We sell radio-control model aircraft under our own brand and have our equipment made under contract. We need a mini servo that moves control surfaces through a pushrod, boxed with a horn and lead.

1. It follows receiver pulses of 1 to 2 ms at 50 Hz on a supply of 4.8 to 6 V, and can travel 90° each side of neutral.
2. At 6 V it gives 0.41 N m stalled, turns 60° in 0.20 s unloaded, and draws about 4.5 W stalled. It holds a lasting pushrod pull of 1.8 kg at 7.5 mm radius.
3. Its body fits our tray opening of 31.5 × 16.5 mm; it may be tilted in, lead end first. Our rubber mounting grommets (4.4 mm across the groove, for a 2 mm plate) sit on a pattern of 38.2 × 8 mm. From the underside of whatever holds them, we have 25 mm below and 16 mm above, horn included.
4. The output carries our horn range: 25-tooth spline, 5.9 mm across, M2.5 centre screw. The supplied horn takes 1.6 mm clevis pins.
5. At least 250 mm of free lead ends in a keyed J plug for three 0.64 mm pins at 2.54 mm pitch.
6. It weighs 38 g at most, lead included.
7. Free play at the output is 1.2° at most. Running into the end of travel under power must not break it.
8. It lives with engine vibration and an oily exhaust film. It needn't be waterproof.
9. Owners can replace stripped gears with a small screwdriver.
10. We take 30,000 a year at no more than 13 US dollars each, ex works.
11. The maker moulds and assembles small geared mechanisms. Its finest gear hob is module 0.3, and assembly is by hand with bench presses.

## Design

**What a 13 mm motor has to be multiplied by**

The opening settles the motor first. I make the case 31 × 16 mm, which leaves 0.25 mm a side in the tray. A can motor 13 mm across and 14 mm long then stands upright at one end, with walls of a little under 1.4 mm beside it. Such a motor gives 3.5 mN m stalled and 11,500 rpm unloaded at 6 V, and draws 0.75 A, which is 4.5 W.

60° in 0.20 s is 50 rpm, so the ratio can't exceed 11,500 / 50 = 230. If the greased train passes 65 % of the torque, it can't be below 0.41 / (0.0035 × 0.65) = 180. I settle on 197:1.

Three meshes would save a gear, but each would need about 5.8:1. At module 0.3 with eight-tooth pinions, the wheels come to about 14 mm, the full inside width. The last pinion would be 1.9 mm across its roots, leaving 0.2 mm of wall round a 1.5 mm pin. So there are four meshes: 8:39, 9:32 and 9:32 at module 0.3, and 10:32 at module 0.4. The pinions get a profile shift of +0.4 and the wheels −0.4, and contact ratios run from 1.30 to 1.42.

Tooth forces, worked back from 0.41 N m without friction, are 1.7, 7.5, 27 and 64 N from the motor onward. Divided by face width and module, that is 5, 21, 49 and 53 MPa. I estimate the root stresses at five to six and a half times those figures. Friction matters most at the first wheel: the stalled motor presses there with 0.0035 / 0.0012 = 2.9 N, or some 50 MPa at the roots. Acetal yields at about 65 MPa, and sooner when warm. I mould this wheel, which is cheap and needs no hobbing, but running into a stop overloads it, as shown below. The second is brass, and the third wheel and output gear are hardened 42CrMo4. Their faces are 1.2, 1.2, 1.8 and 3 mm.

**Three gears on two pins, one of them over the motor**

The output axis lies 8 mm from its end of the case. The first and third gears turn on one long pin, 8.4 mm behind the output, and the second on a short pin 6.15 mm further back. That keeps the train in line and narrow, but the short pin has nothing to stand on. Its near side is 5.56 mm from the long pin, and the first wheel reaches out to 6.03 mm. Swinging the pin sideways doesn't change that.

Hanging it from the top case alone would give a 7.8 mm pin only 1.25 mm of seat. Instead, a small moulded bridge stands over the motor pinion and the wheel's rim, and carries the pin's foot. The second wheel is a cup that drops over the bridge, so the bridge costs little height. Two pegs press into the deck, and posts in the top case clamp its foot.

Each wheel is pressed onto shortened teeth of its own pinion, so torque passes by form. The pins are hardened and ground. Each is pressed into its lower seat and slips into the top case, which then lifts off.

**Keeping the pushrod off the sensor**

At stall the pushrod pulls with 0.41 / 0.0075 = 55 N, 6.4 mm above the upper bearing's middle. The bearings are 7.15 mm apart. The upper one takes 55 × 13.55 / 7.15 = 104 N from the horn and 10 N from the teeth; the lower takes about 107 N. Both are ball bearings good for 220 N static, because wear here would show directly as play.

A common saving is to let the potentiometer's shaft be the lower bearing. Here 107 N at 4.35 mm above the deck would put nearly 600 MPa into a 2 mm brass shaft. I put the lower bearing on a hollow post of the deck instead. At the root of its 4 mm seat the post sees 107 × 1.25 / 5.7 = 23 MPa.

The potentiometer sits under the deck, and its shaft passes up through the post without carrying load. A small acetal Oldham coupling joins it to the gear. It floats 0.25 mm sideways, yet grips the blade and the slot, so the reading has no lost motion. A magnet and angle chip would not wear, but would need a second board under the output, and the price speaks against that.

A lug on the output gear meets two blocks in the top case at ±95°, beyond the ±90° that the controller allows. The potentiometer's 220° covers this.

**Pieces at 30,000 a year**

The case is three mouldings in PBT-GF30, split across the shafts. Two half-shells split along the shafts would cut every bearing and pin seat in two. The middle case holds the motor, potentiometer, long pin and lower bearing; the top case holds the upper bearing, pin tops and mounting tabs. Four 1.6 × 22 mm screws run from the cover through the middle case and cut their threads in the top.

The output gear combines teeth, spline, lug, bearing seats and a blind slot. A hob would cut the lug along with the teeth. Metal injection moulding forms them together, leaving only the thread and two ground seats to machine, and this serves the price. Pinions are turned and hobbed from bar: brass for the first two, case-hardened 16MnCr5 for the others. The horn is moulded acetal.

Motor, bearings, pins, potentiometer, screws and plug are bought. The board is FR4, 0.8 mm thick, with a controller, a 3.3 V regulator and a four-transistor bridge, which aren't in the model yet. It lies on two rails of the cover, pressed down by a foam pad. The three-core lead leaves through an NBR grommet that the closing case squeezes. The two motor wires and three sensor wires have slack loops, so the board lifts out while still connected.

**Closing it, and opening it again**

Potentiometer and motor go in from below. The long pin, first gear, bridge, second gear, output gear and third gear follow from above, greased, and the top case drops over the pins. The case is then turned over for pad, board, grommet, cover and screws. Label, horn, horn screw, plug and twist tie come last.

For service, the horn and four screws come off and the top case lifts away. The second, third and output gears then pull out by hand. The first gear needs the bridge prised out.

**Against the brief**

- Pulses, supply and travel: the stops and the potentiometer leave room for ±90°. The board's parts must still be added, and pulses and supply then tested with the control program.
- Stall torque: to be tested. It needs 59 % from the train, and I expect about 65 %; with less, the ratio must rise.
- Speed: to be tested. 50 rpm asks 9,860 rpm of the motor, below its unloaded 11,500.
- Power: met, 4.5 W for the motor plus a few hundredths for the electronics.
- Lasting pull: 0.13 N m needs about 30 % of the motor's stall torque. The bearings carry it; motor heating is to be tested.
- Tray: the case and hole pattern fit, and the 2 mm tabs with 4.4 mm holes suit the grommets. The rubber boot stands out 2.5 mm, so tilting it in is to be tested on a real tray; if it jams, the boot must be shortened.
- Height: met, 22 of 25 mm below and 14 of 16 mm above.
- Spline, screw and clevis holes: met, with 25 teeth on 5.9 mm, M2.5, and 1.7 mm holes for the 1.6 mm pins.
- Lead and plug: met, about 275 mm outside the case against 250, and a keyed J plug at 2.54 mm pitch.
- Mass: met, 34 g of 38.
- Play: tooth backlash adds up to 0.5° at the output. With clearances I estimate 0.9° of the 1.2° allowed, to be tested.
- End of travel: I estimate 45 MPa in the stops at stall and 77 MPa after a full-speed run-in, against 102 MPa that the plastic recovers from. But the run-in also puts 50 × 77 / 45 = 86 MPa into the first wheel's roots, above acetal's 65. Missed until that wheel is brass; the second wheel's run-in stress is to be worked out too. Then to be tested.
- Vibration and oil: to be tested. The case joints have no seals, and need them if oil reaches the potentiometer.
- Gear replacement: met for the second and third gears, and for the output gear if the spare comes with its lower bearing and coupling fitted. To be tested for the first gear, since the bridge must be prised out and its crushed pads have to clamp again. Missed for the motor pinion, which is pressed on a bonded motor. I therefore give it a spare of its own: a middle case complete with motor, potentiometer, board, lead, both pins, first gear and bridge, into which the owner moves the other gears. That spare will cost far more than a single gear, and its exchange with only a small screwdriver is to be tested.
- Price: not costed. The moulded metal output gear and the potentiometer serve it; pieces and assembly must be priced before release, with a brass first wheel.
- Maker: the hobs, module 0.3 and 0.4, and the hand assembly suit it. Whether it can mould or buy in the metal gear is to be asked.

Two trade-offs remain. The module 0.3 limit makes the first mesh coarse, and its contact ratio of 1.30 leaves little room for spread centres. The gear seats must therefore lie within 0.02 mm of true, closer than general moulding holds, so the maker measures the seats on first samples and corrects the tools before the series starts. The bridge's pin seat opens upward and its pegs point down, so they come from opposite halves of the mould, and any offset between the halves counts against the 0.02 mm. Tapered locks centre these halves, and the offset that remains is corrected along with the seats; how far it varies over a series is to be tested. And a stripped motor pinion costs the owner a whole middle case with its motor and board. The buyer has yet to say whether that will do; if not, the motor must be screwed in and plugged.

design.py (build123d, millimetres) builds the pieces and their assembly, and ends with product, the parts list, where each made piece names the folder of its shop programs. Its other words: bodies: what moves as one, the first standing still; joins: how the copies of a body hold; joints: a tree, each at 0 in the pose drawn; flexible: thin and springy; stops: copies that meet at the end of a range; couples: gears, screws, belts and cables; cables: drawn only; order: each copy with the way it comes from, and how far; show: about six seconds of the product at work; part_of: the larger machine; in_place: wound, tied or threaded where it sits; yearly: how many are made in a year; spec: the ratings, loads, sizes and flows of such a product; drives: what moves each axis; tools: tool points with their payload; tolerances: datums, sizes and fits that matter, by piece. Part 1 of 2:

FILE: design.py
"""Mini radio-control servo with metal gears, two ball bearings and an indirectly driven potentiometer.

The servo's own axes: x across the case, y along it toward the output end, z along the shafts, from the underside of the bottom cover.
"""
import math
from collections import namedtuple

from build123d import *


# Case
LENGTH, WIDTH, HEIGHT = 31, 16, 30.7
WALL, CORNER_R, DRAFT = 1, 1, 0.5
LOWER_SEAM = 3.3
UPPER_SEAM, SHOULDER_Z, PLATFORM_Z = 18.3, 27.3, 28.2
EDGE_R = 0.5
SLOPE_Y, SLOPE_DROP = -12.3, 1.5
PLATFORM_W, PLATFORM_R = 14, 0.9
LABEL_PLATFORM, OUTPUT_PLATFORM = (-12.2, -2.9), (-2, 14.4)
GROOVE_DEPTH = 0.35
LABEL_W, LABEL_L, LABEL_R, LABEL_T, LABEL_Y = 12, 7.3, 0.5, 0.2, -7.4
BOSS_FOOT_D, BOSS_TOP_D, BOSS_MOUTH_D = 13, 12.2, 9
TAB_SPAN, TAB_Z, TAB_T = 43.2, 22, 2
MOUNT_X, MOUNT_Y, MOUNT_D, MOUNT_THROAT = 4, 19.1, 4.4, 2.2
TAB_RIB_W, TAB_RIB_H, TAB_RIB_END = 0.9, 1.5, 20.6
TAB_EDGE_R, TAB_RIB_R, SEAM_BREAK = 0.2, 0.35, 0.1

# Inside of the case
DECK_UNDER, DECK_TOP = 15.7, 16.8
CEILING_Z, VAULT_Z, VAULT_R = 26.4, 27, 5
LIP_T, LIP_H, LIP_PLAY, ROOT_R = 0.6, 0.7, 0.03, 0.3
SCREW_X, SCREW_Y, SCREW_D, SCREW_L = 5.85, 13.35, 1.6, 22
SCREW_SEAT, SCREW_PILOT, SCREW_GUIDE, SCREW_CLEAR, SCREW_RECESS, PILOT_TOP = 1.4, 1.28, 1.75, 1.9, 3.2, 25.9
TOP_POST_R, MIDDLE_POST_R, COVER_POST_R = 1.4, 1.7, 2.3
PIN_BOSS_D, LEAD_IN, SEAT_MOUTH = 3.6, 0.3, 0.2
SEAT_PRESS, PIN_PRESS, SEAT_PLAY = 0.02, 0.01, 0.01  # on the diameter: a moulded seat that grips, one that grips a thin steel pin, and one that slips on
RIB_T, PARTITION_Y = 0.8, 3.8

# Gear train, 197 : 1, 20 degree involute teeth; trim comes off the tip diameter
Gear = namedtuple("Gear", "module teeth shift backlash trim", defaults=(0, 0))
FINE_MODULE, OUTPUT_MODULE = 0.3, 0.4  # 0.3 is the finest hob
SHIFT = 0.4  # contact ratios from the motor on: 1.30, 1.39, 1.39 and 1.42
MOTOR_PINION, FIRST_WHEEL = Gear(FINE_MODULE, 8, SHIFT, trim=0.02), Gear(FINE_MODULE, 39, -SHIFT, 0.06)
FIRST_PINION, SECOND_WHEEL = Gear(FINE_MODULE, 9, SHIFT), Gear(FINE_MODULE, 32, -SHIFT, 0.06)
SECOND_PINION, THIRD_WHEEL = Gear(FINE_MODULE, 9, SHIFT), Gear(FINE_MODULE, 32, -SHIFT, 0.04)
THIRD_PINION, OUTPUT_WHEEL = Gear(OUTPUT_MODULE, 10, SHIFT), Gear(OUTPUT_MODULE, 32, -SHIFT, 0.03)


def centres(a, b):
    return a.module * (a.teeth + b.teeth) / 2


def tip_d(gear):
    return gear.module * (gear.teeth + 2 + 2 * gear.shift) - gear.trim


def root_d(gear):
    return gear.module * (gear.teeth - 2.5 + 2 * gear.shift)


OUTPUT_Y = 7.5
LONG_PIN_Y = OUTPUT_Y - centres(THIRD_PINION, OUTPUT_WHEEL)
SHORT_PIN_Y = LONG_PIN_Y - centres(SECOND_PINION, THIRD_WHEEL)
MOTOR_Y = LONG_PIN_Y - centres(MOTOR_PINION, FIRST_WHEEL)

# Pins, faces and levels of the gears
LONG_BORE, SHORT_BORE, BORE_PLAY, BORE_BREAK = 1.5, 1.2, 0.02, 0.1
LONG_PIN_D, LONG_PIN_L, LONG_PIN_Z = LONG_BORE - BORE_PLAY, 11.8, 15.6
SHORT_PIN_D, SHORT_PIN_L, SHORT_PIN_Z = SHORT_BORE - BORE_PLAY, 7.8, 19.5
PIN_END_PLAY, GEAR_END_PLAY, GEAR_GAP = 0.2, 0.15, 0.4  # the gap lies between all gears that overlap in plan and don't mesh
FIRST_FACE, SECOND_FACE, THIRD_FACE, OUTPUT_FACE = 1.2, 1.2, 1.8, 3
FIRST_Z = 17.1
SECOND_Z = FIRST_Z + FIRST_FACE + GEAR_GAP
THIRD_Z = SECOND_Z + SECOND_FACE + GEAR_GAP
OUTPUT_Z = THIRD_Z + GEAR_GAP
TRAIN_TOP = OUTPUT_Z + OUTPUT_FACE + GEAR_GAP + THIRD_FACE
FIRST_HUB_D, FIRST_RIM_D, FIRST_WEB = 4.6, 9, 0.85
CUP_D, CUP_DEPTH, CUP_MOUTH, DRUM_D, DRUM_WEB = 5.5, 2.6, 0.6, 6.7, 1.5
THIRD_RECESS_D, THIRD_RECESS = 5, 0.5  # the top case's boss reaches into the third wheel, for a deep seat
FINE_STUB_D, THIRD_STUB_D, THIRD_STUB_L, PRESS = 3, 4.4, THIRD_FACE - THIRD_RECESS, 0.03
MOTOR_PINION_Z, MOTOR_PINION_L, MOTOR_PINION_BORE = FIRST_Z - LEAD_IN, FIRST_FACE + 2 * LEAD_IN, 0.95
FIRST_PINION_L, SECOND_PINION_L, THIRD_PINION_L = THIRD_Z - FIRST_Z, TRAIN_TOP - SECOND_Z - CUP_DEPTH, TRAIN_TOP - THIRD_RECESS - THIRD_Z
LONG_BOSS_Z, SHORT_BOSS_Z = TRAIN_TOP - THIRD_RECESS + GEAR_END_PLAY, TRAIN_TOP + GEAR_END_PLAY

# A bridge over the motor pinion carries the short pin. Its pegs are pressed into the deck, and two posts of the top case clamp its foot
BRIDGE_D, BRIDGE_TOP_D, BRIDGE_ROOF_Z, BRIDGE_ROOM = 5.5, 2.8, 18.9, 0.3
BRIDGE_SPAN, BRIDGE_FRONT, BRIDGE_BACK, BRIDGE_FOOT_H = 12.4, 2, -3.9, SECOND_Z - GEAR_GAP - DECK_TOP
PEG_X, PEG_Y, PEG_D, PEG_L, PEG_SLOT = 4.3, -1, 1.8, 1.3, 0.3
CLAMP_X, CLAMP_Y, CLAMP_Z, CLAMP_CRUSH = 5.3, 1.1, 19.2, 0.04

# Output gear and its bearings
UPPER_BEARING, LOWER_BEARING = (6, 10, 3), (4, 9, 2.5)  # MR106ZZ, shielded, and 618/4: bore, outside, width; they bear 220 N each, and carry 115 N at stall
COLLAR_D, UPPER_BEARING_Z, BEARING_END_PLAY = 6.5, 26.8, 0.2
SKIRT_D, SKIRT_H = 11.2, 0.8
LOWER_BEARING_Z = OUTPUT_Z - SKIRT_H
JOURNAL_D, LOWER_SEAT_D = UPPER_BEARING[0] - 0.007, LOWER_BEARING[1] - 0.01  # g5, pushed on by hand, and N7
JOURNAL_FOOT_D, JOURNAL_FLAT, GUSSET_Z = 5.2, 2.05, LOWER_BEARING_Z - GEAR_GAP
SPLINE_TEETH, SPLINE_D, SPLINE_ROOT_D, SPLINE_L = 25, 5.9, 5.4, 3.5  # Futaba 25T spline
SHAFT_TOP = 33.6
RELIEF_D, RELIEF_H = 7.6, 0.3
# Oldham coupling: its fork slides on the potentiometer's blade, and its tongue, square to that, in a slot of the gear
COUPLING_D, COUPLING_FLATS, COUPLING_Z, COUPLING_FLOAT, COUPLING_END_PLAY = 4.4, 3.7, 22.8, 0.25, 0.3
FORK_H, FORK_GRIP, TONGUE_W, TONGUE_H, TONGUE_PLAY = 1.6, 0.05, 1.3, 1.5, 0.12
TONGUE_GRIP, CRUSH_RIB_H, CRUSH_RIB_PITCH = 0.06, 0.1, 2.8  # four crush ribs on the tongue take up its play in the slot
# A lug on the output gear meets two cored blocks of the top case, 5 degrees past the ends of the driven travel
LUG_W, STOP_R, STOP_T, STOP_L, STOP_Z = 2.4, 5.25, 1.2, 4, OUTPUT_Z + OUTPUT_FACE + GEAR_GAP
TRAVEL, STOP_ANGLE, STALL_TORQUE = 90, 95, 0.41

# Horn
HORN_D, HORN_T, HORN_FACE_Z, HORN_ANGLE = 21, 1.6, 35.5, 41
HORN_HOLE_D, HORN_HOLE_R, HORN_HOLE_PITCH = 1.7, 7.5, 3.5
HORN_RING_D, HORN_RING_H, HORN_RECESS_D = 7, 0.5, 5.9
INDEX_R, INDEX_LINE, INDEX_DEPTH, TICKS, TICK_W, TICK_L = 4.6, 0.3, 0.25, 8, 0.5, 0.8
HORN_HUB_D, HORN_WEB, HORN_BORE, SPLINE_PLAY = 8.4, 0.8, 2.7, 0.02
HORN_Z = SHAFT_TOP - SPLINE_L
HORN_SCREW_D, HORN_SCREW_L, HORN_SCREW_PITCH = 2.5, 5, 0.45
HORN_HEAD_D, HORN_HEAD_H, HORN_SCREW_ANGLE = 5, 1.6, 68
THREAD_DEPTH, TAP_DRILL_DEPTH = 5, 6.2

# Motor, potentiometer and board
MOTOR_D, MOTOR_L, MOTOR_FACE_Z, MOTOR_SHAFT_D = 13, 14, 15.3, 1
MOTOR_CAP_D, MOTOR_CAP_H, ROTOR_D = 10.6, 0.8, 9.4
MOTOR_BUSH_D, MOTOR_BUSH_H, MOTOR_PLAY, MOTOR_END_PLAY = 4, 1.3, 0.04, 0.3
MOTOR_LUG_X, MOTOR_LUG_Y, MOTOR_LUG_H = 1.5, 7, 0.45
POT_D, POT_H, POT_SHAFT_D, POT_FLATS, POT_SHAFT_TOP = 9.5, 4.2, 2, 1.3, COUPLING_Z + FORK_H
POT_EAR_X, POT_EAR_Y, POT_EAR_T, POT_SCREW_L = 4.2, -5.6, 1, 4
POT_LUG_PITCH, POT_LUG_Y, POT_LUG_L = 1.8, 3.7, 1.2
POT_COLLAR_H = 2
PAD_W, PAD_L, PAD_R, PAD_T, PAD_Y = 7, 6, 1.5, 4.5, -0.6
PAD_SQUEEZE = 1.25  # between the potentiometer and the board's chip; it is drawn at its free size
BOARD_W, BOARD_T, BOARD_Z, BOARD_Y = 13.6, 0.8, 5.7, (-0.3, 14.3)
BOARD_TONGUE_W, BOARD_TONGUE_Y, BOARD_PLAY = 7.6, 11.4, 0.25
LEDGE_X, LEDGE_Y = 6.1, (OUTPUT_Y + POT_EAR_Y, 9.6)
WIRE_PAD_PITCH, MOTOR_PAD_Y, LEAD_PAD_Y, POT_PAD_Y = 1.8, 1, 10.6, 12.9
WIRE_D, WIRE_LOOP_X, WIRE_LOOP_Y, WIRE_LOOP_Z = 0.7, 5.2, (2.9, 8.4), 8.9
MOTOR_LOOP_X, MOTOR_LOOP_Y = (1, 5.6), 5.5

# Lead and plug
CORE_D = 1.2
NECK_W, NECK_H, FLANGE_W, FLANGE_H, FLANGE_T, BOOT_L = 5.4, 2.8, 6.8, 3.8, 0.8, 2.5
NECK_SQUEEZE, SLOT_H = 0.4, 1  # the closed case squeezes the grommet by an eighth, and the grommet the lead; it is drawn at its free size
PLUG_L, PLUG_W, PLUG_T, PLUG_PITCH = 14, 7.8, 2.6, 2.54  # Futaba J plug, for 0.64 square pins
PLUG_KEY_T, PLUG_KEY_H, PLUG_GRIP_L, PLUG_GRIP_H = 0.7, 0.8, 1.8, 0.9
SOCKET_W, SOCKET_L, SOCKET_PIN, PLUG_NOSE = 1.7, 11, 0.64, 0.8
LATCH_Y, LATCH_L, LATCH_WINDOW = 4.6, 2.8, 1.8
PLUG_PLACE = Location((32.6, 15.5, 15.2), (148, -13, -131))
TIE_W, TIE_T, TIE_LOOP = 2, 0.4, (6.4, 7.8)
TIE_PLACE = Location((21.3, 7.3, 25.4), (-178, 34, 168))
TIE_TWIST = ((3.1, -1.8, -0.5), (4.5, -3.1, 4.2))
TIE_TAILS = (((4.5, -3.1, 3.8, 0), (4.9, -3.2, 6.5, 10), (4.9, -3.5, 12, 40), (5.4, -3.8, 19.4, 20)),  # x, y, z, twist
             ((4.4, -2.9, 3.7, 60), (3.7, -1.9, 8, 70), (4.3, -1.4, 16, 100), (5.1, -1.1, 22.4, 105), (5, -0.9, 26.9, 105)))
# The 290 mm lead is folded into a hank of five strands: the way of its white core over the floor, and the way across the ribbon.
HANK = [(1.3, 1.9, 37.2), (1.9, 2.6, 40.1), (3.7, 3.7, 42.1), (6.4, 5.3, 42.4), (9.7, 6.9, 41), (15.4, 7.6, 35.9), (20.9, 7.2, 25.5), (26.8, 7.4, 16), (30.6, 7.1, 7.2),
        (33.1, 7.3, 3.9), (36.1, 8, 3.5), (37.8, 8.8, 6.2), (36.4, 9, 10.2), (30, 8.4, 17.4), (22.4, 7.7, 26.2), (18.4, 8, 35.3), (14.2, 7.3, 42.2),
        (11.4, 6.6, 45.8), (8.9, 5.5, 47.2), (7.3, 3.9, 45.7), (7.6, 3, 42.1), (11.8, 3.1, 35.8), (20.6, 3.9, 25.5), (26, 3.9, 15.4), (30.3, 4, 8.2),
        (32.8, 4.3, 5.6), (35.4, 4.9, 5), (37.2, 5.6, 7), (35.9, 5.7, 10.5), (29.9, 5.2, 17.5), (22.3, 4.5, 26.3), (16.7, 4.3, 35.1), (11.2, 3.6, 40.5),
        (8.8, 4.7, 43.3), (8.4, 7.2, 45.7), (9.6, 10.4, 45.8), (12.3, 11.8, 42.6), (17.9, 10.8, 34.3), (23.1, 8.9, 26.7), (27.3, 11.2, 20.6)]
RIBBON_ACROSS = (-0.6, 0.7, -0.4)

UP = (Align.CENTER, Align.CENTER, Align.MIN)
DOWN = (Align.CENTER, Align.CENTER, Align.MAX)
SCREWS = [(sx * SCREW_X, sy * SCREW_Y) for sx in (-1, 1) for sy in (-1, 1)]
POST_CORNERS = [(x + math.copysign(WALL, x), y + math.copysign(WALL, y)) for x, y in SCREWS]
ROOM_W, ROOM_L = WIDTH - 2 * WALL, LENGTH - 2 * WALL
LONG_SEAT_TOP, SHORT_SEAT_TOP = LONG_PIN_Z + LONG_PIN_L + PIN_END_PLAY, SHORT_PIN_Z + SHORT_PIN_L + PIN_END_PLAY


def polar(radius, angle):
    return Vector(radius * math.cos(angle), radius * math.sin(angle))


def gear_outline(gear, outside_d=None, tight=0.0):
    """Involute teeth, the first on +x; outside_d shortens them, and tight takes so much off every width, for a hole that grips."""
    pressure = math.radians(20)
    pitch_r = gear.module * gear.teeth / 2
    base_r, tip_r = pitch_r * math.cos(pressure), ((outside_d or tip_d(gear)) - tight) / 2
    root_r = (root_d(gear) - tight) / 2
    thickness = gear.module * (math.pi / 2 + 2 * gear.shift * math.tan(pressure)) - gear.backlash - tight

    def half(r):
        roll = math.acos(min(base_r / r, 1))
        return thickness / (2 * pitch_r) + math.tan(pressure) - pressure - math.tan(roll) + roll

    start_r, step, edges = max(base_r, root_r), 2 * math.pi / gear.teeth, []
    for k in range(gear.teeth):
        for side in (-1, 1):
            edges.append(Edge.make_three_point_arc(*(polar(r, k * step + side * half(r)) for r in (start_r, (start_r + tip_r) / 2, tip_r))))
            if start_r > root_r:
                edges.append(Edge.make_line(*(polar(r, k * step + side * half(r)) for r in (root_r, start_r))))
        edges.append(Edge.make_three_point_arc(*(polar(tip_r, k * step + side * half(tip_r)) for side in (-1, 0, 1))))
        edges.append(Edge.make_three_point_arc(*(polar(root_r, k * step + a) for a in (half(root_r), step / 2, step - half(root_r)))))
    return Face(Wire(edges))


def spline_outline(play=0.0, turn=0.0):
    """The 25 serrations of the output shaft, the first at the angle turn."""
    step = 2 * math.pi / SPLINE_TEETH
    corners = ((SPLINE_ROOT_D, -0.4), (SPLINE_D, -0.12), (SPLINE_D, 0.12), (SPLINE_ROOT_D, 0.4))
    return Face(Wire.make_polygon([polar((d + play) / 2, math.radians(turn) + (k + share) * step) for k in range(SPLINE_TEETH) for d, share in corners]))


def room_outline(z, post_r, inset=0.0):
    """The inside of a case part at height z: a rectangle less the four screw posts."""
    with BuildSketch(Plane.XY.offset(z)) as room:
        Rectangle(ROOM_W - 2 * inset, ROOM_L - 2 * inset)
        with Locations(*POST_CORNERS):
            RectangleRounded(2 * (post_r + inset + WALL), 2 * (post_r + inset + WALL), post_r + inset, mode=Mode.SUBTRACT)
    return room.sketch


def drafted_room(z0, z1, post_r):
    """The same as a solid that narrows from z0 to z1, as its core needs."""
    with BuildPart() as room:
        with BuildSketch(Plane.XY.offset(z0)):
            Rectangle(ROOM_W, ROOM_L)
        extrude(amount=z1 - z0, taper=DRAFT)
        grown = post_r + (z1 - z0) * math.tan(math.radians(DRAFT))
        with BuildSketch(Plane.XY.offset(z1)):
            with Locations(*POST_CORNERS):
                RectangleRounded(2 * (grown + WALL), 2 * (grown + WALL), grown)
        extrude(amount=z0 - z1, taper=DRAFT, mode=Mode.SUBTRACT)
        fillet(room.edges().group_by(Axis.Z)[-1], ROOT_R)
    return room.part


def notch_outline(y, height=NECK_H):
    """The opening for the lead's grommet, half in the middle case and half in the cover."""
    with BuildSketch(Plane.XZ.offset(-y)) as notch:
        with Locations((0, LOWER_SEAM)):
            Polygon((-NECK_W / 2, 0), (-NECK_W / 2 + 0.1, -height / 2), (NECK_W / 2 - 0.1, -height / 2), (NECK_W / 2, 0), (NECK_W / 2 - 0.1, height / 2), (-NECK_W / 2 + 0.1, height / 2), align=None)
    return notch.sketch


def rim_chamfer(d, z, facing):
    """What a lead-in takes off the rim of diameter d at height z; the end faces up (1) or down (-1)."""
    with BuildPart() as ring:
        with BuildSketch(Plane.XZ):
            Polygon((d / 2 - LEAD_IN, z), (d / 2 + 0.1, z), (d / 2 + 0.1, z - facing * (LEAD_IN + 0.1)), align=None)
        revolve(axis=Axis.Z)
    return ring.part


def make_top_case():
    with BuildPart() as case:
        with BuildSketch(Plane.XY.offset(TAB_Z)) as plan:
            RectangleRounded(WIDTH, LENGTH, CORNER_R)
        extrude(amount=SHOULDER_Z - TAB_Z, taper=DRAFT)
        extrude(plan.sketch, amount=UPPER_SEAM - TAB_Z, taper=DRAFT)
        chamfer(case.edges().group_by(Axis.Z)[0], SEAM_BREAK)
        # Slope at the motor end
        with BuildSketch(Plane.YZ):
            Polygon((SLOPE_Y, SHOULDER_Z), (-LENGTH / 2, SHOULDER_Z), (-LENGTH / 2, SHOULDER_Z - SLOPE_DROP), align=None)
        extrude(amount=WIDTH, both=True, mode=Mode.SUBTRACT)
        rim = [e for e in case.edges() if e.bounding_box().min.Z > TAB_Z + TAB_T and (abs(e.center().X) > WIDTH / 2 - CORNER_R or abs(e.center().Y) > LENGTH / 2 - CORNER_R)]
        fillet(rim, EDGE_R)
        # Platforms for the label and the output bearing
        for y0, y1 in (LABEL_PLATFORM, OUTPUT_PLATFORM):
            with BuildSketch(Plane.XY.offset(SHOULDER_Z)):
                with Locations((0, (y0 + y1) / 2)):
                    RectangleRounded(PLATFORM_W, y1 - y0, PLATFORM_R)
            extrude(amount=PLATFORM_Z - SHOULDER_Z, taper=5)
        fillet(case.edges().group_by(Axis.Z)[-1], 0.25)
        with Locations((0, (LABEL_PLATFORM[1] + OUTPUT_PLATFORM[0]) / 2, SHOULDER_Z)):
            Box(PLATFORM_W - 2 * PLATFORM_R - 0.2, 2 * PLATFORM_R, PLATFORM_Z - SHOULDER_Z - GROOVE_DEPTH, align=UP)
        with BuildSketch(Plane.XY.offset(PLATFORM_Z)):
            with Locations((0, LABEL_Y)):
                RectangleRounded(LABEL_W + 0.3, LABEL_L + 0.3, LABEL_R)
        extrude(amount=-LABEL_T, mode=Mode.SUBTRACT)
        with Locations((0, OUTPUT_Y, PLATFORM_Z)):
            Cone(BOSS_FOOT_D / 2, BOSS_TOP_D / 2, HEIGHT - PLATFORM_Z, align=UP)
        fillet(case.edges().group_by(Axis.Z)[-1], EDGE_R)
        # Mounting tabs with open holes, and a rounded rib on each
        with BuildPart() as tabs:
            with BuildSketch(Plane.XY.offset(TAB_Z)):
                RectangleRounded(WIDTH - 0.1, TAB_SPAN, CORNER_R)
                with GridLocations(2 * MOUNT_X, 2 * MOUNT_Y, 2, 2):
                    Circle(MOUNT_D / 2, mode=Mode.SUBTRACT)
                with GridLocations(2 * MOUNT_X, TAB_SPAN, 2, 2):
                    Rectangle(MOUNT_THROAT, MOUNT_D / 2, mode=Mode.SUBTRACT)
            extrude(amount=TAB_T)
            fillet(tabs.edges().group_by(Axis.Z)[-1], TAB_EDGE_R)
        with BuildPart() as ribs:
            root, top = LENGTH / 2 - EDGE_R, TAB_Z + TAB_T
            with BuildSketch(Plane.YZ) as profile:
                Polygon((root, TAB_Z + WALL), (TAB_RIB_END, TAB_Z + WALL), (TAB_RIB_END, top + 0.4), (root, top + TAB_RIB_H), align=None)
                fillet(profile.vertices().group_by(Axis.X)[-1].sort_by(Axis.Y)[-1], EDGE_R)
            extrude(amount=TAB_RIB_W / 2, both=True)
            fillet([e for e in ribs.edges() if abs(e.center().X) > TAB_RIB_R and e.center().Y > LENGTH / 2 and e.center().Z > TAB_Z + WALL + 0.1], TAB_RIB_R)
            mirror(about=Plane.XZ)
        # Gear room, which follows the slope and rises under the platforms
        with BuildPart(mode=Mode.SUBTRACT):
            add(drafted_room(UPPER_SEAM, CEILING_Z, TOP_POST_R))
            with BuildSketch(Plane.YZ):
                Polygon((SLOPE_Y + 0.4, CEILING_Z), (-LENGTH / 2, CEILING_Z), (-LENGTH / 2, CEILING_Z - SLOPE_DROP - 0.2), align=None)
            extrude(amount=WIDTH, both=True, mode=Mode.SUBTRACT)
            with BuildSketch(Plane.XY.offset(CEILING_Z)):
                with Locations((0, (LABEL_PLATFORM[0] + OUTPUT_PLATFORM[1]) / 2)):
                    RectangleRounded(PLATFORM_W - 2 * WALL, OUTPUT_PLATFORM[1] - LABEL_PLATFORM[0] - 2 * WALL, VAULT_R)
            extrude(amount=VAULT_Z - CEILING_Z, taper=15)
        # Posts that clamp the pin bridge, and the two end stops: boxes on wall and roof, cored from below
        reach = (ROOM_W + WALL) / 2
        with BuildSketch(Plane.XY.offset(VAULT_Z)):
            with Locations(*[(side * (CLAMP_X + reach) / 2, SHORT_PIN_Y + CLAMP_Y) for side in (-1, 1)]):
                Rectangle(reach - CLAMP_X, WALL)
        extrude(amount=CLAMP_Z - VAULT_Z, taper=DRAFT)
        stops = [Pos(0, OUTPUT_Y) * Rot(0, 0, side * STOP_ANGLE) * Pos(-side * (LUG_W + STOP_L) / 2, STOP_R) for side in (-1, 1)]
        with BuildSketch(Plane.XY.offset(VAULT_Z)):
            with Locations(*stops):
                Rectangle(STOP_L, reach - STOP_R, align=(Align.CENTER, Align.MIN))
        extrude(amount=CEILING_Z - VAULT_Z)
        with BuildSketch(Plane.XY.offset(CEILING_Z)):
            with Locations(*stops):
                Rectangle(STOP_L, reach - STOP_R, align=(Align.CENTER, Align.MIN))
                with Locations((0, RIB_T)):
                    Rectangle(STOP_L - 2 * STOP_T, reach - STOP_R, align=(Align.CENTER, Align.MIN), mode=Mode.SUBTRACT)
        extrude(amount=STOP_Z - CEILING_Z)
        # Seats of the gear pins, the upper bearing and the screws
        for y, d, z, top in ((LONG_PIN_Y, LONG_PIN_D + SEAT_PLAY, LONG_BOSS_Z, LONG_SEAT_TOP), (SHORT_PIN_Y, SHORT_PIN_D + SEAT_PLAY, SHORT_BOSS_Z, SHORT_SEAT_TOP)):
            with Locations((0, y, z)):
                Cone(PIN_BOSS_D / 2, PIN_BOSS_D / 2 + 0.4, VAULT_Z - z, align=UP)
                Cylinder(d / 2, top - z, align=UP, mode=Mode.SUBTRACT)
                Cone(d / 2 + SEAT_MOUTH, d / 2, LEAD_IN, align=UP, mode=Mode.SUBTRACT)
        with Locations((0, OUTPUT_Y, VAULT_Z)):
            seat_r = (UPPER_BEARING[1] - SEAT_PRESS) / 2
            Cylinder(seat_r, UPPER_BEARING_Z + UPPER_BEARING[2] - VAULT_Z, align=UP, mode=Mode.SUBTRACT)
            Cone(seat_r + LEAD_IN, seat_r, LEAD_IN, align=UP, mode=Mode.SUBTRACT)
            Cylinder(BOSS_MOUTH_D / 2, HEIGHT - VAULT_Z, align=UP, mode=Mode.SUBTRACT)
        with Locations(*[(x, y, UPPER_SEAM) for x, y in SCREWS]):
            Cylinder(SCREW_PILOT / 2, PILOT_TOP - UPPER_SEAM, align=UP, mode=Mode.SUBTRACT)
            Cone(SCREW_PILOT / 2 + 0.2, SCREW_PILOT / 2, 0.5, align=UP, mode=Mode.SUBTRACT)
    return case.part


def make_middle_case():
    ledge_z, partition_z = BOARD_Z + BOARD_T + BOARD_PLAY, BOARD_Z - 0.2
    motor_r = (MOTOR_D + MOTOR_PLAY) / 2
    with BuildPart() as case:
        with BuildSketch(Plane.XY.offset(LOWER_SEAM)):
            RectangleRounded(WIDTH, LENGTH, CORNER_R)
        extrude(amount=UPPER_SEAM - LOWER_SEAM, taper=DRAFT)
        add(drafted_room(LOWER_SEAM, DECK_UNDER, MIDDLE_POST_R), mode=Mode.SUBTRACT)
        extrude(notch_outline(LENGTH / 2), amount=2 * WALL, both=True, mode=Mode.SUBTRACT)
        # Gear deck inside a lip that locates the top case
        extrude(room_outline(UPPER_SEAM, TOP_POST_R, LIP_PLAY), amount=LIP_H)
        chamfer(case.edges().group_by(Axis.Z)[-1], 0.2)
        extrude(room_outline(DECK_TOP, TOP_POST_R, LIP_PLAY + LIP_T), amount=UPPER_SEAM + LIP_H - DECK_TOP, mode=Mode.SUBTRACT)
        # Motor pocket: a curved partition, the two screw posts and a seat ring
        with BuildSketch(Plane.XY.offset(DECK_UNDER)):
            with Locations((0, MOTOR_Y)):
                Circle(motor_r + WALL)
            with Locations((0, MOTOR_Y + PARTITION_Y + 0.3)):
                Rectangle(WIDTH, LENGTH, align=(Align.CENTER, Align.MAX), mode=Mode.SUBTRACT)
        extrude(amount=partition_z - DECK_UNDER, taper=DRAFT)
        with BuildSketch(Plane.XY.offset(DECK_UNDER)):
            with Locations((0, MOTOR_Y + PARTITION_Y)):
                Rectangle(ROOM_W + WALL, WALL, align=(Align.CENTER, Align.MIN))
        extrude(amount=partition_z - DECK_UNDER, taper=DRAFT)
        with Locations((0, MOTOR_Y, DECK_UNDER)):
            Cylinder(motor_r + 0.3, DECK_UNDER - MOTOR_FACE_Z, align=DOWN)
            Cylinder(motor_r - RIB_T, DECK_UNDER - MOTOR_FACE_Z, align=DOWN, mode=Mode.SUBTRACT)
        with Locations((0, MOTOR_Y, MOTOR_FACE_Z)):
            depth = MOTOR_FACE_Z - LOWER_SEAM
            Cone(motor_r + depth * math.tan(math.radians(DRAFT)), motor_r, depth, align=DOWN, mode=Mode.SUBTRACT)
            Cylinder((MOTOR_BUSH_D + SEAT_PLAY) / 2, DECK_TOP - MOTOR_FACE_Z, align=UP, mode=Mode.SUBTRACT)
        # A hole and a slot grip the pegs of the pin bridge
        with BuildSketch(Plane.XY.offset(DECK_UNDER)):
            with Locations((-PEG_X, SHORT_PIN_Y + PEG_Y)):
                Circle(PEG_D / 2)
            with Locations((PEG_X, SHORT_PIN_Y + PEG_Y)):
                SlotCenterToCenter(PEG_SLOT, PEG_D)
        extrude(amount=DECK_TOP - DECK_UNDER, mode=Mode.SUBTRACT)
        # Seat of the long pin, with the first gear's thrust face
        with Locations((0, LONG_PIN_Y, MOTOR_FACE_Z)):
            Cylinder(PIN_BOSS_D / 2, FIRST_Z - MOTOR_FACE_Z, align=UP)
        with Locations((0, LONG_PIN_Y, FIRST_Z)):
            seat_r = (LONG_PIN_D - PIN_PRESS) / 2
            Cylinder(seat_r, FIRST_Z - LONG_PIN_Z, align=DOWN, mode=Mode.SUBTRACT)
            Cone(seat_r, seat_r + SEAT_MOUTH, LEAD_IN, align=DOWN, mode=Mode.SUBTRACT)
        # Journal of the lower bearing: a flat lets the first wheel pass, and three gussets tie it to the walls
        with BuildSketch(Plane.XY.offset(DECK_TOP)):
            with Locations((0, OUTPUT_Y)):
                Circle(JOURNAL_FOOT_D / 2)
            with Locations((0, OUTPUT_Y - JOURNAL_FLAT)):
                Rectangle(WIDTH, WALL, align=(Align.CENTER, Align.MAX), mode=Mode.SUBTRACT)
        extrude(amount=LOWER_BEARING_Z - DECK_TOP)
        with BuildSketch(*[Plane((0, OUTPUT_Y, 0), x_dir=(x, y, 0), z_dir=(y, -x, 0)) for x, y in ((1, 0), (0, 1), (-1, 0))]):
            root, end = LOWER_BEARING[0] / 2, (ROOM_W - LIP_T) / 2
            Polygon((root, DECK_TOP), (end, DECK_TOP), (end, UPPER_SEAM), (root, GUSSET_Z), align=None)
        extrude(amount=RIB_T / 2, both=True)
        with Locations((0, OUTPUT_Y, LOWER_BEARING_Z)):
            Cylinder((LOWER_BEARING[0] - SEAT_PLAY) / 2, LOWER_BEARING[2] - 0.1, align=UP)
        chamfer(case.edges().group_by(Axis.Z)[-1], LEAD_IN)
        # Collar and screw boss of the potentiometer, ledges of the board
        with Locations((0, OUTPUT_Y, DECK_UNDER)):
            Cylinder(POT_D / 2 + 0.05 + RIB_T, POT_COLLAR_H, align=DOWN)
            Cylinder(POT_D / 2 + 0.05, POT_COLLAR_H, align=DOWN, mode=Mode.SUBTRACT)
            Cylinder(POT_SHAFT_D / 2 + 0.1, HEIGHT - DECK_UNDER, align=UP, mode=Mode.SUBTRACT)
        with BuildSketch(Plane.XY.offset(DECK_UNDER)):
            with Locations((POT_EAR_X, OUTPUT_Y + POT_EAR_Y)):
                Circle(SCREW_D)
                Rectangle(ROOM_W / 2 - POT_EAR_X, RIB_T - 0.2, align=(Align.MIN, Align.CENTER))
        extrude(amount=POT_EAR_T - POT_H, taper=DRAFT)
        with Locations((POT_EAR_X, OUTPUT_Y + POT_EAR_Y, DECK_UNDER - POT_H + POT_EAR_T)):
            Cylinder(SCREW_PILOT / 2, POT_SCREW_L - POT_EAR_T + 0.6, align=UP, mode=Mode.SUBTRACT)
        with BuildSketch(Plane.XY.offset(DECK_UNDER)):
            with Locations(*[(side * (LEDGE_X + 0.6), y) for side in (-1, 1) for y in LEDGE_Y]):
                Rectangle(1.3, RIB_T + 0.1)
        extrude(amount=ledge_z - DECK_UNDER, taper=DRAFT)
        # The screws' holes widen upward as the motor pocket narrows, which leaves an even wall between them
        with Locations(*[(x, y, LOWER_SEAM) for x, y in SCREWS]):
            length = UPPER_SEAM - LOWER_SEAM
            Cone(SCREW_GUIDE / 2, SCREW_GUIDE / 2 + length * math.tan(math.radians(DRAFT)), length, align=UP, mode=Mode.SUBTRACT)
    return case.part


def make_bottom_cover():
    with BuildPart() as cover:
        with BuildSketch(Plane.XY.offset(LOWER_SEAM)):
            RectangleRounded(WIDTH, LENGTH, CORNER_R)
        extrude(amount=-LOWER_SEAM, taper=DRAFT)
        fillet(cover.edges().group_by(Axis.Z)[0], EDGE_R)
        chamfer(cover.edges().group_by(Axis.Z)[-1], SEAM_BREAK)
        extrude(room_outline(WALL, COVER_POST_R), amount=LOWER_SEAM, mode=Mode.SUBTRACT)
        fillet(cover.edges().filter_by_position(Axis.Z, WALL - 0.01, WALL + 0.01), ROOT_R)
        with Locations((0, MOTOR_Y, MOTOR_FACE_Z - MOTOR_L + MOTOR_CAP_H - MOTOR_END_PLAY)):
            Cylinder(MOTOR_D / 2 + 0.12, LOWER_SEAM, align=UP, mode=Mode.SUBTRACT)
        extrude(notch_outline(LENGTH / 2), amount=2 * WALL, both=True, mode=Mode.SUBTRACT)
        # The foam pad presses the board on two rails; with two short lugs they locate the cover between walls and posts
        post_y = SCREW_Y - MIDDLE_POST_R - LIP_PLAY
        for y0, y1, top in ((BOARD_Y[0], post_y, BOARD_Z), (-post_y, WALL - post_y, LOWER_SEAM + LIP_H)):
            with Locations(*[(side * (ROOM_W - RIB_T) / 2, (y0 + y1) / 2, WALL) for side in (-1, 1)]):
                Box(RIB_T, y1 - y0, LOWER_SEAM - WALL, align=UP)
            with BuildSketch(Plane.XY.offset(LOWER_SEAM)):
                with Locations(*[(side * (ROOM_W - RIB_T - LIP_PLAY) / 2, (y0 + y1) / 2) for side in (-1, 1)]):
                    Rectangle(RIB_T - LIP_PLAY, y1 - y0)
            extrude(amount=top - LOWER_SEAM, taper=2)
        with Locations(*SCREWS):
            Cylinder(SCREW_RECESS / 2, SCREW_SEAT, align=UP, mode=Mode.SUBTRACT)
            Cylinder(SCREW_CLEAR / 2, LOWER_SEAM, align=UP, mode=Mode.SUBTRACT)
    return cover.part


def bridge_window():
    """The room under the bridge's roof, for the rim of the first wheel and the motor pinion; it opens past the roof's rim at the back."""
    roof, gap = BRIDGE_ROOF_Z - DECK_TOP, tip_d(MOTOR_PINION) + 2 * BRIDGE_ROOM
    draft = roof * math.tan(math.radians(3))
    with BuildPart() as window:
        for z, width in ((0, gap), (roof, gap - 2 * draft)):
            with BuildSketch(Plane.XY.offset(z)):
                with Locations((0, MOTOR_Y - SHORT_PIN_Y)):
                    RectangleRounded(width, width + BRIDGE_ROOM, 0.6)
        loft()
        with Locations((0, LONG_PIN_Y - SHORT_PIN_Y)):
            rim_r = tip_d(FIRST_WHEEL) / 2 + BRIDGE_ROOM
            Cone(rim_r + draft, rim_r, roof, align=UP)
    return window.part


def make_pin_bridge():
    """The origin is on the deck, under the short pin."""
    roof, top = BRIDGE_ROOF_Z - DECK_TOP, SECOND_Z + CUP_DEPTH - DECK_TOP
    pad_w, seat_r = BRIDGE_SPAN / 2 - CLAMP_X, (SHORT_PIN_D - PIN_PRESS) / 2
    with BuildPart() as bridge:
        with BuildSketch():
            with Locations((0, (BRIDGE_FRONT + BRIDGE_BACK) / 2)):
                RectangleRounded(BRIDGE_SPAN, BRIDGE_FRONT - BRIDGE_BACK, ROOT_R)
        extrude(amount=BRIDGE_FOOT_H)
        # Two pads outside the second wheel; the top case's posts crush their ridges
        with Locations(*[(side * (CLAMP_X + pad_w / 2), CLAMP_Y, BRIDGE_FOOT_H) for side in (-1, 1)]):
            Box(pad_w, WALL, CLAMP_Z + CLAMP_CRUSH - DECK_TOP - BRIDGE_FOOT_H, align=UP)
        chamfer(bridge.edges().group_by(Axis.Z)[-1].filter_by(Axis.X), LEAD_IN)
        Cylinder(BRIDGE_D / 2, roof, align=UP)
        with Locations((0, 0, roof)):
            Cone(BRIDGE_D / 2, BRIDGE_TOP_D / 2, top - roof, align=UP)
        add(bridge_window(), mode=Mode.SUBTRACT)
        with Locations(*[(side * PEG_X, PEG_Y) for side in (-1, 1)]):
            Cylinder((PEG_D + SEAT_PRESS) / 2, PEG_L, align=DOWN)
        chamfer(bridge.edges().group_by(Axis.Z)[0], LEAD_IN)
        with Locations((0, 0, top)):
            Cylinder(seat_r, DECK_TOP + top - SHORT_PIN_Z, align=DOWN, mode=Mode.SUBTRACT)
            Cone(seat_r, seat_r + SEAT_MOUTH, LEAD_IN, align=DOWN, mode=Mode.SUBTRACT)
    return bridge.part


def pinion(gear, length, bore, stub_d=0.0, stub_l=0.0):
    """A length of toothed rod, chamfered at both ends; over stub_l its teeth are shortened to stub_d, as the seat of a wheel."""
    with BuildPart() as part:
        extrude(gear_outline(gear), amount=length, dir=(0, 0, 1))
        if stub_l:
            with BuildSketch():
                Circle(tip_d(gear))
                Circle(stub_d / 2, mode=Mode.SUBTRACT)
            extrude(amount=stub_l, mode=Mode.SUBTRACT)
        add([rim_chamfer(stub_d or tip_d(gear), 0, -1), rim_chamfer(tip_d(gear), length, 1)], mode=Mode.SUBTRACT)
        Cylinder(bore / 2, length, align=UP, mode=Mode.SUBTRACT)
        chamfer(part.edges(Select.LAST).filter_by(GeomType.CIRCLE), BORE_BREAK)
    return part.part


def pinion_seat(gear, stub_d, length):
    """The toothed hole of a wheel, which grips its pinion's stub; the mouth, at the top, is countersunk."""
    with BuildPart() as seat:
        extrude(gear_outline(gear, stub_d, PRESS), amount=length, dir=(0, 0, 1))
        with Locations((0, 0, length)):
            Cone(root_d(gear) / 2 - 0.1, root_d(gear) / 2 + LEAD_IN, LEAD_IN + 0.1, align=DOWN)
    return seat.part


def make_motor_pinion():
    return pinion(MOTOR_PINION, MOTOR_PINION_L, MOTOR_PINION_BORE)


def make_first_pinion():
    return pinion(FIRST_PINION, FIRST_PINION_L, LONG_BORE, FINE_STUB_D, FIRST_FACE)


def make_second_pinion():
    return pinion(SECOND_PINION, SECOND_PINION_L, SHORT_BORE, FINE_STUB_D, DRUM_WEB)


def make_third_pinion():
    return pinion(THIRD_PINION, THIRD_PINION_L, LONG_BORE, THIRD_STUB_D, THIRD_STUB_L)


def first_wheel_recess():
    """It keeps the vestige of the gate out of the second wheel's way."""
    with BuildPart() as recess:
        with BuildSketch(Plane.XY.offset(FIRST_FACE)):
            Circle(FIRST_RIM_D / 2)
            Circle(FIRST_HUB_D / 2, mode=Mode.SUBTRACT)
        extrude(amount=FIRST_WEB - FIRST_FACE, taper=30)
    return recess.part


def make_first_wheel():
    with BuildPart() as wheel:
        extrude(gear_outline(FIRST_WHEEL), amount=FIRST_FACE, dir=(0, 0, 1))
        add(pinion_seat(FIRST_PINION, FINE_STUB_D, FIRST_FACE), mode=Mode.SUBTRACT)
        add(first_wheel_recess(), mode=Mode.SUBTRACT)
    return wheel.part


def make_second_wheel():
    with BuildPart() as wheel:
        extrude(gear_outline(SECOND_WHEEL), amount=SECOND_FACE, dir=(0, 0, 1))
        Cylinder(DRUM_D / 2, CUP_DEPTH + DRUM_WEB, align=UP)
        Cylinder(CUP_D / 2, CUP_DEPTH, align=UP, mode=Mode.SUBTRACT)
        Cone(CUP_D / 2 + CUP_MOUTH, CUP_D / 2, CUP_MOUTH, align=UP, mode=Mode.SUBTRACT)
        add(pinion_seat(SECOND_PINION, FINE_STUB_D, CUP_DEPTH + DRUM_WEB), mode=Mode.SUBTRACT)
    return wheel.part


def make_third_wheel():
    with BuildPart() as wheel:
        extrude(gear_outline(THIRD_WHEEL), amount=THIRD_FACE, dir=(0, 0, 1))
        Cylinder(THIRD_RECESS_D / 2, THIRD_RECESS, align=UP, mode=Mode.SUBTRACT)
        add(pinion_seat(THIRD_PINION, THIRD_STUB_D, THIRD_FACE), mode=Mode.SUBTRACT)
    return wheel.part


def make_output_gear():
    """The origin is on the underside of the teeth."""
    top, pocket_r = SHAFT_TOP - OUTPUT_Z, COUPLING_D / 2 + COUPLING_FLOAT
    floor = COUPLING_Z + FORK_H + COUPLING_END_PLAY - OUTPUT_Z
    with BuildPart() as gear:
        extrude(gear_outline(OUTPUT_WHEEL), amount=OUTPUT_FACE, dir=(0, 0, 1))
        Cylinder(SKIRT_D / 2, SKIRT_H, align=DOWN)
        Cylinder(COLLAR_D / 2, UPPER_BEARING_Z - BEARING_END_PLAY - OUTPUT_Z, align=UP)
        Cylinder(JOURNAL_D / 2, top - SPLINE_L, align=UP)
        extrude(spline_outline().moved(Pos(0, 0, top)), amount=SPLINE_L, dir=(0, 0, -1))
        add(rim_chamfer(SPLINE_D, top, 1), mode=Mode.SUBTRACT)
        # Stop lug, over teeth that never come into mesh
        with BuildSketch():
            Circle(tip_d(OUTPUT_WHEEL) / 2)
            Rectangle(WIDTH, LUG_W, align=(Align.MIN, Align.CENTER), mode=Mode.INTERSECT)
        extrude(amount=TRAIN_TOP - OUTPUT_Z)
        # From below: seat of the lower bearing, relief for its inner ring, pocket and slot of the coupling
        with Locations((0, 0, -SKIRT_H)):
            Cylinder(LOWER_SEAT_D / 2, LOWER_BEARING[2], align=UP, mode=Mode.SUBTRACT)
            Cone(LOWER_SEAT_D / 2 + LEAD_IN, LOWER_SEAT_D / 2, LEAD_IN, align=UP, mode=Mode.SUBTRACT)
            Cylinder(RELIEF_D / 2, LOWER_BEARING[2] + RELIEF_H, align=UP, mode=Mode.SUBTRACT)
        Cylinder(pocket_r, floor, align=UP, mode=Mode.SUBTRACT)
        with BuildSketch(Plane.XY.offset(floor)):
            Circle(pocket_r)
            Rectangle(TONGUE_W + TONGUE_PLAY, WIDTH, mode=Mode.INTERSECT)
        extrude(amount=TONGUE_H, mode=Mode.SUBTRACT)
        with Locations((0, 0, top)):
            Cylinder(HORN_SCREW_D / 2, THREAD_DEPTH, align=DOWN, mode=Mode.SUBTRACT)
            Cylinder((HORN_SCREW_D - HORN_SCREW_PITCH) / 2, TAP_DRILL_DEPTH, align=DOWN, mode=Mode.SUBTRACT)
    return gear.part


def make_coupling():
    """The fork's jaws spring on the tongue, and so follow the blade without lost motion; their flat backs leave room for the gate's vestige."""
    jaw = (POT_FLATS - FORK_GRIP) / 2
    with BuildPart() as coupling:
        with BuildSketch(Plane.XZ) as section:
            Rectangle(WIDTH, FORK_H, align=(Align.CENTER, Align.MIN))
            Rectangle(TONGUE_W + TONGUE_PLAY + TONGUE_GRIP, FORK_H + TONGUE_H, align=(Align.CENTER, Align.MIN))
            chamfer(section.vertices().group_by(Axis.Y)[-1], LEAD_IN)
        extrude(amount=COUPLING_FLATS / 2, both=True)
        Cylinder(COUPLING_D / 2, FORK_H + TONGUE_H, align=UP, mode=Mode.INTERSECT)
        # The tongue's faces lie back between the crush ribs
        with BuildSketch(Plane.XY.offset(FORK_H)):
            Rectangle(COUPLING_D, COUPLING_D)
            Rectangle(TONGUE_W, COUPLING_D, mode=Mode.SUBTRACT)
            with GridLocations(TONGUE_W, CRUSH_RIB_PITCH, 2, 2):
                RegularPolygon(CRUSH_RIB_H, 4, mode=Mode.SUBTRACT)
        extrude(amount=TONGUE_H, mode=Mode.SUBTRACT)
        with BuildSketch(Plane.YZ):
            Polygon((0, 0), (jaw + SEAT_MOUTH, 0), (jaw, LEAD_IN), (jaw, FORK_H), (0, FORK_H), align=None)
            mirror(about=Plane.YZ)
        extrude(amount=COUPLING_D, both=True, mode=Mode.SUBTRACT)
    return coupling.part


def make_horn():
    face = HORN_FACE_Z - HORN_Z
    with BuildPart() as horn:
        with Locations((0, 0, face)):
            Cylinder(HORN_D / 2, HORN_T, align=DOWN)
        fillet(horn.edges().group_by(Axis.Z)[-1], 0.2)
        Cone(HORN_HUB_D / 2 - 0.05, HORN_HUB_D / 2, face - HORN_T, align=UP)
        fillet(horn.edges().filter_by(GeomType.CIRCLE).filter_by_position(Axis.Z, face - HORN_T - 0.01, face - HORN_T + 0.01).sort_by(SortBy.RADIUS)[0], 2 * ROOT_R)
        fillet(horn.edges().group_by(Axis.Z)[0], 0.2)
        with Locations((0, 0, face)):
            Cylinder(HORN_RING_D / 2, HORN_RING_H, align=UP)
        # Four straight rows of three holes, and the index ring with its ticks
        with BuildSketch(Plane.XY.offset(face)):
            with PolarLocations(HORN_HOLE_R, 4):
                with GridLocations(0, HORN_HOLE_PITCH, 1, 3):
                    Circle(HORN_HOLE_D / 2)
        extrude(amount=-HORN_T, mode=Mode.SUBTRACT)
        with BuildSketch(Plane.XY.offset(face)):
            Circle(INDEX_R + INDEX_LINE / 2)
            Circle(INDEX_R - INDEX_LINE / 2, mode=Mode.SUBTRACT)
            with PolarLocations(INDEX_R - TICK_L / 2, TICKS):
                Rectangle(TICK_L, TICK_W)
        extrude(amount=-INDEX_DEPTH, mode=Mode.SUBTRACT)
        # Spline socket, web and recess for the screw
        extrude(spline_outline(SPLINE_PLAY, 90 - HORN_ANGLE), amount=SPLINE_L, dir=(0, 0, 1), mode=Mode.SUBTRACT)
        Cone(SPLINE_D / 2 + 0.15, SPLINE_ROOT_D / 2 - 0.05, 0.45, align=UP, mode=Mode.SUBTRACT)
        Cylinder(HORN_BORE / 2, face, align=UP, mode=Mode.SUBTRACT)
        with Locations((0, 0, SPLINE_L + HORN_WEB)):
            Cylinder(HORN_RECESS_D / 2, face, align=UP, mode=Mode.SUBTRACT)
        fillet(horn.edges().group_by(Axis.Z)[-1], 0.15)
    return horn.part


def make_label():
    with BuildPart() as label:
        with BuildSketch():
            RectangleRounded(LABEL_W, LABEL_L, LABEL_R)
        extrude(amount=LABEL_T)
    return label.part


def make_insulating_pad():
    with BuildPart() as pad:
        with BuildSketch():
            RectangleRounded(PAD_W, PAD_L, PAD_R)
        extrude(amount=PAD_T)
    return pad.part


def make_grommet():
    """Its origin is where the lead passes the outside of the end wall."""
    with BuildPart() as grommet:
        extrude(notch_outline(0, NECK_H + NECK_SQUEEZE).moved(Pos(0, 0, -LOWER_SEAM)), amount=WALL + 0.05)
        with BuildSketch(Plane.XZ.offset(WALL + 0.05)):
            RectangleRounded(FLANGE_W, FLANGE_H, 0.5)
        extrude(amount=FLANGE_T)
        with BuildSketch(Plane.XZ):
            RectangleRounded(FLANGE_W, FLANGE_H, 0.9)
        extrude(amount=-BOOT_L, taper=8)
        with BuildSketch(Plane.XZ):
            SlotOverall(3 * CORE_D, SLOT_H)
        extrude(amount=2 * BOOT_L, both=True, mode=Mode.SUBTRACT)
    return grommet.part


def board_corners():
    half = [(BOARD_W / 2, BOARD_Y[0]), (BOARD_W / 2, BOARD_TONGUE_Y), (BOARD_TONGUE_W / 2 + 0.9, BOARD_TONGUE_Y), (BOARD_TONGUE_W / 2, BOARD_TONGUE_Y + 0.9), (BOARD_TONGUE_W / 2, BOARD_Y[1])]
    return half + [(-x, y) for x, y in reversed(half)]


def make_board():
    with BuildPart() as board:
        with BuildSketch():
            Polygon(*board_corners(), align=None)
        extrude(amount=BOARD_T)
    return board.part


def make_motor_stator():
    """Can, magnets, bushes, brush cap and solder lugs; the origin is the middle of the front face."""
    with BuildPart() as stator:
        Cylinder(MOTOR_D / 2, MOTOR_L - MOTOR_CAP_H, align=DOWN)
        fillet(stator.edges().group_by(Axis.Z)[-1], 0.4)
        Cylinder(MOTOR_BUSH_D / 2, MOTOR_BUSH_H, align=UP)
        chamfer(stator.edges().group_by(Axis.Z)[-1], LEAD_IN)
        with Locations((0, 0, -MOTOR_L)):
            Cylinder(MOTOR_CAP_D / 2, MOTOR_CAP_H, align=UP)
            with Locations(*[(side * MOTOR_LUG_X, MOTOR_LUG_Y, MOTOR_LUG_H) for side in (-1, 1)]):
                Box(1, 2.5, 0.3, align=(Align.CENTER, Align.MAX, Align.CENTER))
        with Locations((0, 0, -0.6)):
            Cylinder(ROTOR_D / 2 + 0.2, MOTOR_L - 1.8, align=DOWN, mode=Mode.SUBTRACT)
        with Locations((0, 0, MOTOR_BUSH_H)):
            Cylinder(MOTOR_SHAFT_D / 2 + 0.02, MOTOR_BUSH_H + MOTOR_L - 0.3, align=DOWN, mode=Mode.SUBTRACT)
    return stator.part


def make_motor_rotor():
    """Shaft, three wound poles and commutator."""
    with BuildPart() as rotor:
        rear = 0.4 - MOTOR_L
        with Locations((0, 0, rear)):
            Cylinder(MOTOR_SHAFT_D / 2, MOTOR_PINION_Z + MOTOR_PINION_L - MOTOR_FACE_Z - rear, align=UP)
        chamfer(rotor.edges().group_by(Axis.Z)[-1], 0.2)
        with BuildSketch(Plane.XY.offset(-2.2)):
            Circle(ROTOR_D / 2)
            with PolarLocations(ROTOR_D / 2 - 0.4, 3):
                Rectangle(2, 0.9, mode=Mode.SUBTRACT)
        extrude(amount=-7)
        with Locations((0, 0, -1.2)):
            Cylinder(ROTOR_D / 2 - 1, 9, align=DOWN)
        with Locations((0, 0, -0.7)):
            Cylinder(1.2, MOTOR_L - 2, align=DOWN)
    return rotor.part

def make_potentiometer_body():
    """Housing with its ear and three lugs; the origin is the middle of the front face."""
    with BuildPart() as body:
        Cylinder(POT_D / 2, POT_H, align=DOWN)
        chamfer(body.edges().group_by(Axis.Z)[-1], LEAD_IN)
        with BuildSketch(Plane.XY.offset(-POT_H)):
            SlotCenterPoint((POT_EAR_X / 2, POT_EAR_Y / 2), (POT_EAR_X, POT_EAR_Y), 2 * SCREW_D)
            with Locations((POT_EAR_X, POT_EAR_Y)):
                Circle(SCREW_CLEAR / 2, mode=Mode.SUBTRACT)
        extrude(amount=POT_EAR_T)
        with Locations((0, POT_LUG_Y, -POT_H)):
            with GridLocations(POT_LUG_PITCH, 0, 3, 1):
                Box(0.9, 0.3, POT_LUG_L, align=DOWN)
        with Locations((0, 0, -1.2)):
            Cylinder(3.6, 1.8, align=DOWN, mode=Mode.SUBTRACT)
        Cylinder(POT_SHAFT_D / 2 + 0.02, 2, align=DOWN, mode=Mode.SUBTRACT)
    return body.part


def make_potentiometer_shaft():
    """Wiper disc and shaft with two flats."""
    with BuildPart() as shaft:
        with Locations((0, 0, -1.25)):
            Cylinder(3.4, 1.7, align=DOWN)
            Cylinder(POT_SHAFT_D / 2, COUPLING_Z - COUPLING_END_PLAY - DECK_UNDER + 1.25, align=UP)
        with BuildSketch():
            Circle(POT_SHAFT_D / 2)
            Rectangle(2 * POT_SHAFT_D, POT_FLATS, mode=Mode.INTERSECT)
        extrude(amount=POT_SHAFT_TOP - DECK_UNDER)
        chamfer(shaft.edges().group_by(Axis.Z)[-1], LEAD_IN)
    return shaft.part


def inner_ring(bore, outside, width):
    with BuildPart() as ring:
        Cylinder(bore / 2 + 0.45, width, align=UP)
        Cylinder(bore / 2, width, align=UP, mode=Mode.SUBTRACT)
        chamfer(ring.edges().filter_by(GeomType.CIRCLE).group_by(SortBy.RADIUS)[0], 0.1)
    return ring.part


def outer_ring(bore, outside, width):
    """Balls, cage and shields are one with the ring"""
    with BuildPart() as ring:
        Cylinder(outside / 2, width, align=UP)
        chamfer(ring.edges().filter_by(GeomType.CIRCLE), 0.1)
        Cylinder(bore / 2 + 0.48, width, align=UP, mode=Mode.SUBTRACT)
        with Locations((0, 0, 0), (0, 0, width)):
            Cylinder(outside / 2 - 0.45, 0.3, mode=Mode.SUBTRACT)
    return ring.part


def make_upper_inner_ring():
    return inner_ring(*UPPER_BEARING)


def make_upper_outer_ring():
    return outer_ring(*UPPER_BEARING)


def make_lower_inner_ring():
    return inner_ring(*LOWER_BEARING)


def make_lower_outer_ring():
    return outer_ring(*LOWER_BEARING)


def pin(d, length):
    with BuildPart() as part:
        Cylinder(d / 2, length, align=UP)
        chamfer(part.edges().filter_by(GeomType.CIRCLE), d / 10)
    return part.part


def make_long_pin():
    return pin(LONG_PIN_D, LONG_PIN_L)


def make_short_pin():
    return pin(SHORT_PIN_D, SHORT_PIN_L)


def screw(d, length, point, head_d, head_h, crown_r, cross):
    """A cross-recessed screw; the origin is the middle of the face that bears on the work."""
    with BuildPart() as part:
        Cylinder(head_d / 2, head_h, align=UP)
        fillet(part.edges().group_by(Axis.Z)[-1], crown_r)
        Cylinder(d / 2, length - point[1], align=DOWN)
        with Locations((0, 0, -length)):
            Cone(point[0] / 2, d / 2, point[1], align=UP)
        with BuildPart(mode=Mode.SUBTRACT):
            with BuildSketch(Plane.XY.offset(head_h)) as recess:
                Rectangle(cross, 0.3 * cross)
                Rectangle(0.3 * cross, cross)
                fillet(recess.vertices().sort_by_distance((0, 0, 0))[:4], cross / 4)
            extrude(amount=-0.85 * head_h)
            with Locations((0, 0, head_h)):
                Cone(cross / 5, cross / 2, 0.85 * head_h, align=DOWN, mode=Mode.INTERSECT)
    return part.part


def make_case_screw():
    return screw(SCREW_D, SCREW_L, (0.3, 1.28), 3, 1.33, 0.55, 1.7)


def make_potentiometer_screw():
    return screw(SCREW_D, POT_SCREW_L, (0.3, 1.28), 3, 1.33, 0.55, 1.7)


def make_horn_screw():
    return screw(HORN_SCREW_D, HORN_SCREW_L, (1.9, 0.3), HORN_HEAD_D, HORN_HEAD_H, 1.1, 3)


def make_plug_housing():
    """The origin is the middle of the rear face; the key is on the side of the white core."""
    cell = SOCKET_W + 0.06
    with BuildPart() as plug:
        Box(PLUG_W, PLUG_L, PLUG_T, align=(Align.CENTER, Align.MIN, Align.CENTER))
        with Locations((-PLUG_W / 2, 0, -PLUG_T / 2)):
            Box(PLUG_KEY_H, PLUG_L, PLUG_KEY_T, align=(Align.MAX, Align.MIN, Align.MIN))
            Box(PLUG_W, PLUG_GRIP_L, PLUG_GRIP_H, align=(Align.MIN, Align.MIN, Align.MAX))
        with GridLocations(PLUG_PITCH, 0, 3, 1):
            Box(cell, PLUG_L - PLUG_NOSE, cell, align=(Align.CENTER, Align.MIN, Align.CENTER), mode=Mode.SUBTRACT)
            Box(SOCKET_PIN + 0.4, PLUG_L, SOCKET_PIN + 0.4, align=(Align.CENTER, Align.MIN, Align.CENTER), mode=Mode.SUBTRACT)
            # A window with a latch in it over each contact
            with Locations((0, LATCH_Y, 0)):
                Box(cell, LATCH_L + LATCH_WINDOW, PLUG_T, align=(Align.CENTER, Align.MIN, Align.MIN), mode=Mode.SUBTRACT)
            with Locations((0, LATCH_Y, cell / 2)):
                Box(cell - 0.5, LATCH_L, (PLUG_T - cell) / 2, align=(Align.CENTER, Align.MIN, Align.MIN))
            with Locations((0, LATCH_Y + LATCH_L, cell / 2)):
                Box(cell - 0.5, 0.8, 0.35, align=(Align.CENTER, Align.MAX, Align.MAX))
    return plug.part


def make_plug_contact():
    """A box socket and its crimp trough, in the housing's coordinates."""
    front = PLUG_L - PLUG_NOSE
    with BuildPart() as contact:
        with Locations((0, front, 0)):
            Box(SOCKET_W, SOCKET_L, SOCKET_W, align=(Align.CENTER, Align.MAX, Align.CENTER))
            Box(SOCKET_PIN, SOCKET_L, SOCKET_PIN, align=(Align.CENTER, Align.MAX, Align.CENTER), mode=Mode.SUBTRACT)
        with Locations((0, LATCH_Y + LATCH_L + 0.03, 0)):
            Box(CORE_D + 0.1, SOCKET_L, CORE_D + 0.1, align=(Align.CENTER, Align.MAX, Align.CENTER), mode=Mode.SUBTRACT)
            with Locations((0, 0, 0.4)):
                Box(SOCKET_W, LATCH_L, SOCKET_W, align=(Align.CENTER, Align.MAX, Align.MIN), mode=Mode.SUBTRACT)
    return contact.part


def make_twist_tie():
    """Two turns round the hank, a twist and two tails."""
    with BuildPart() as tie:
        with BuildSketch():
            RectangleRounded(TIE_LOOP[0] + 2 * TIE_T, TIE_LOOP[1] + 2 * TIE_T, 2.8 + TIE_T)
            RectangleRounded(*TIE_LOOP, 2.8, mode=Mode.SUBTRACT)
        extrude(amount=TIE_W, both=True)
        with BuildSketch(Plane.XY.offset(0.1)):
            Rectangle(*(2 * side for side in TIE_LOOP))
            RectangleRounded(TIE_LOOP[0] + TIE_T, TIE_LOOP[1] + TIE_T, 2.8 + TIE_T / 2, mode=Mode.SUBTRACT)
        extrude(amount=-0.2, mode=Mode.SUBTRACT)
        start, end = map(Vector, TIE_TWIST)
        for k in range(13):
            with BuildSketch(Plane(start + (end - start) * (k / 12))):
                Rectangle(0.8 * TIE_W, 2 * TIE_T, rotation=45 * k)
        loft()
        for tail in TIE_TAILS:
            for x, y, z, twist in tail:
                with BuildSketch(Plane((x, y, z))):
                    Rectangle(TIE_W, TIE_T, rotation=twist)
            loft()
    return tie.part


def mesh(turn, gear, mate, toward):
    """The angle at which mate meshes with a gear that stands at the angle turn; toward is the direction from gear to mate."""
    return toward + 180 + 180 / mate.teeth - (turn - toward) * gear.teeth / mate.teeth


# At mid-travel the stop lug points away from the other gears.
OUTPUT_TURN = 90
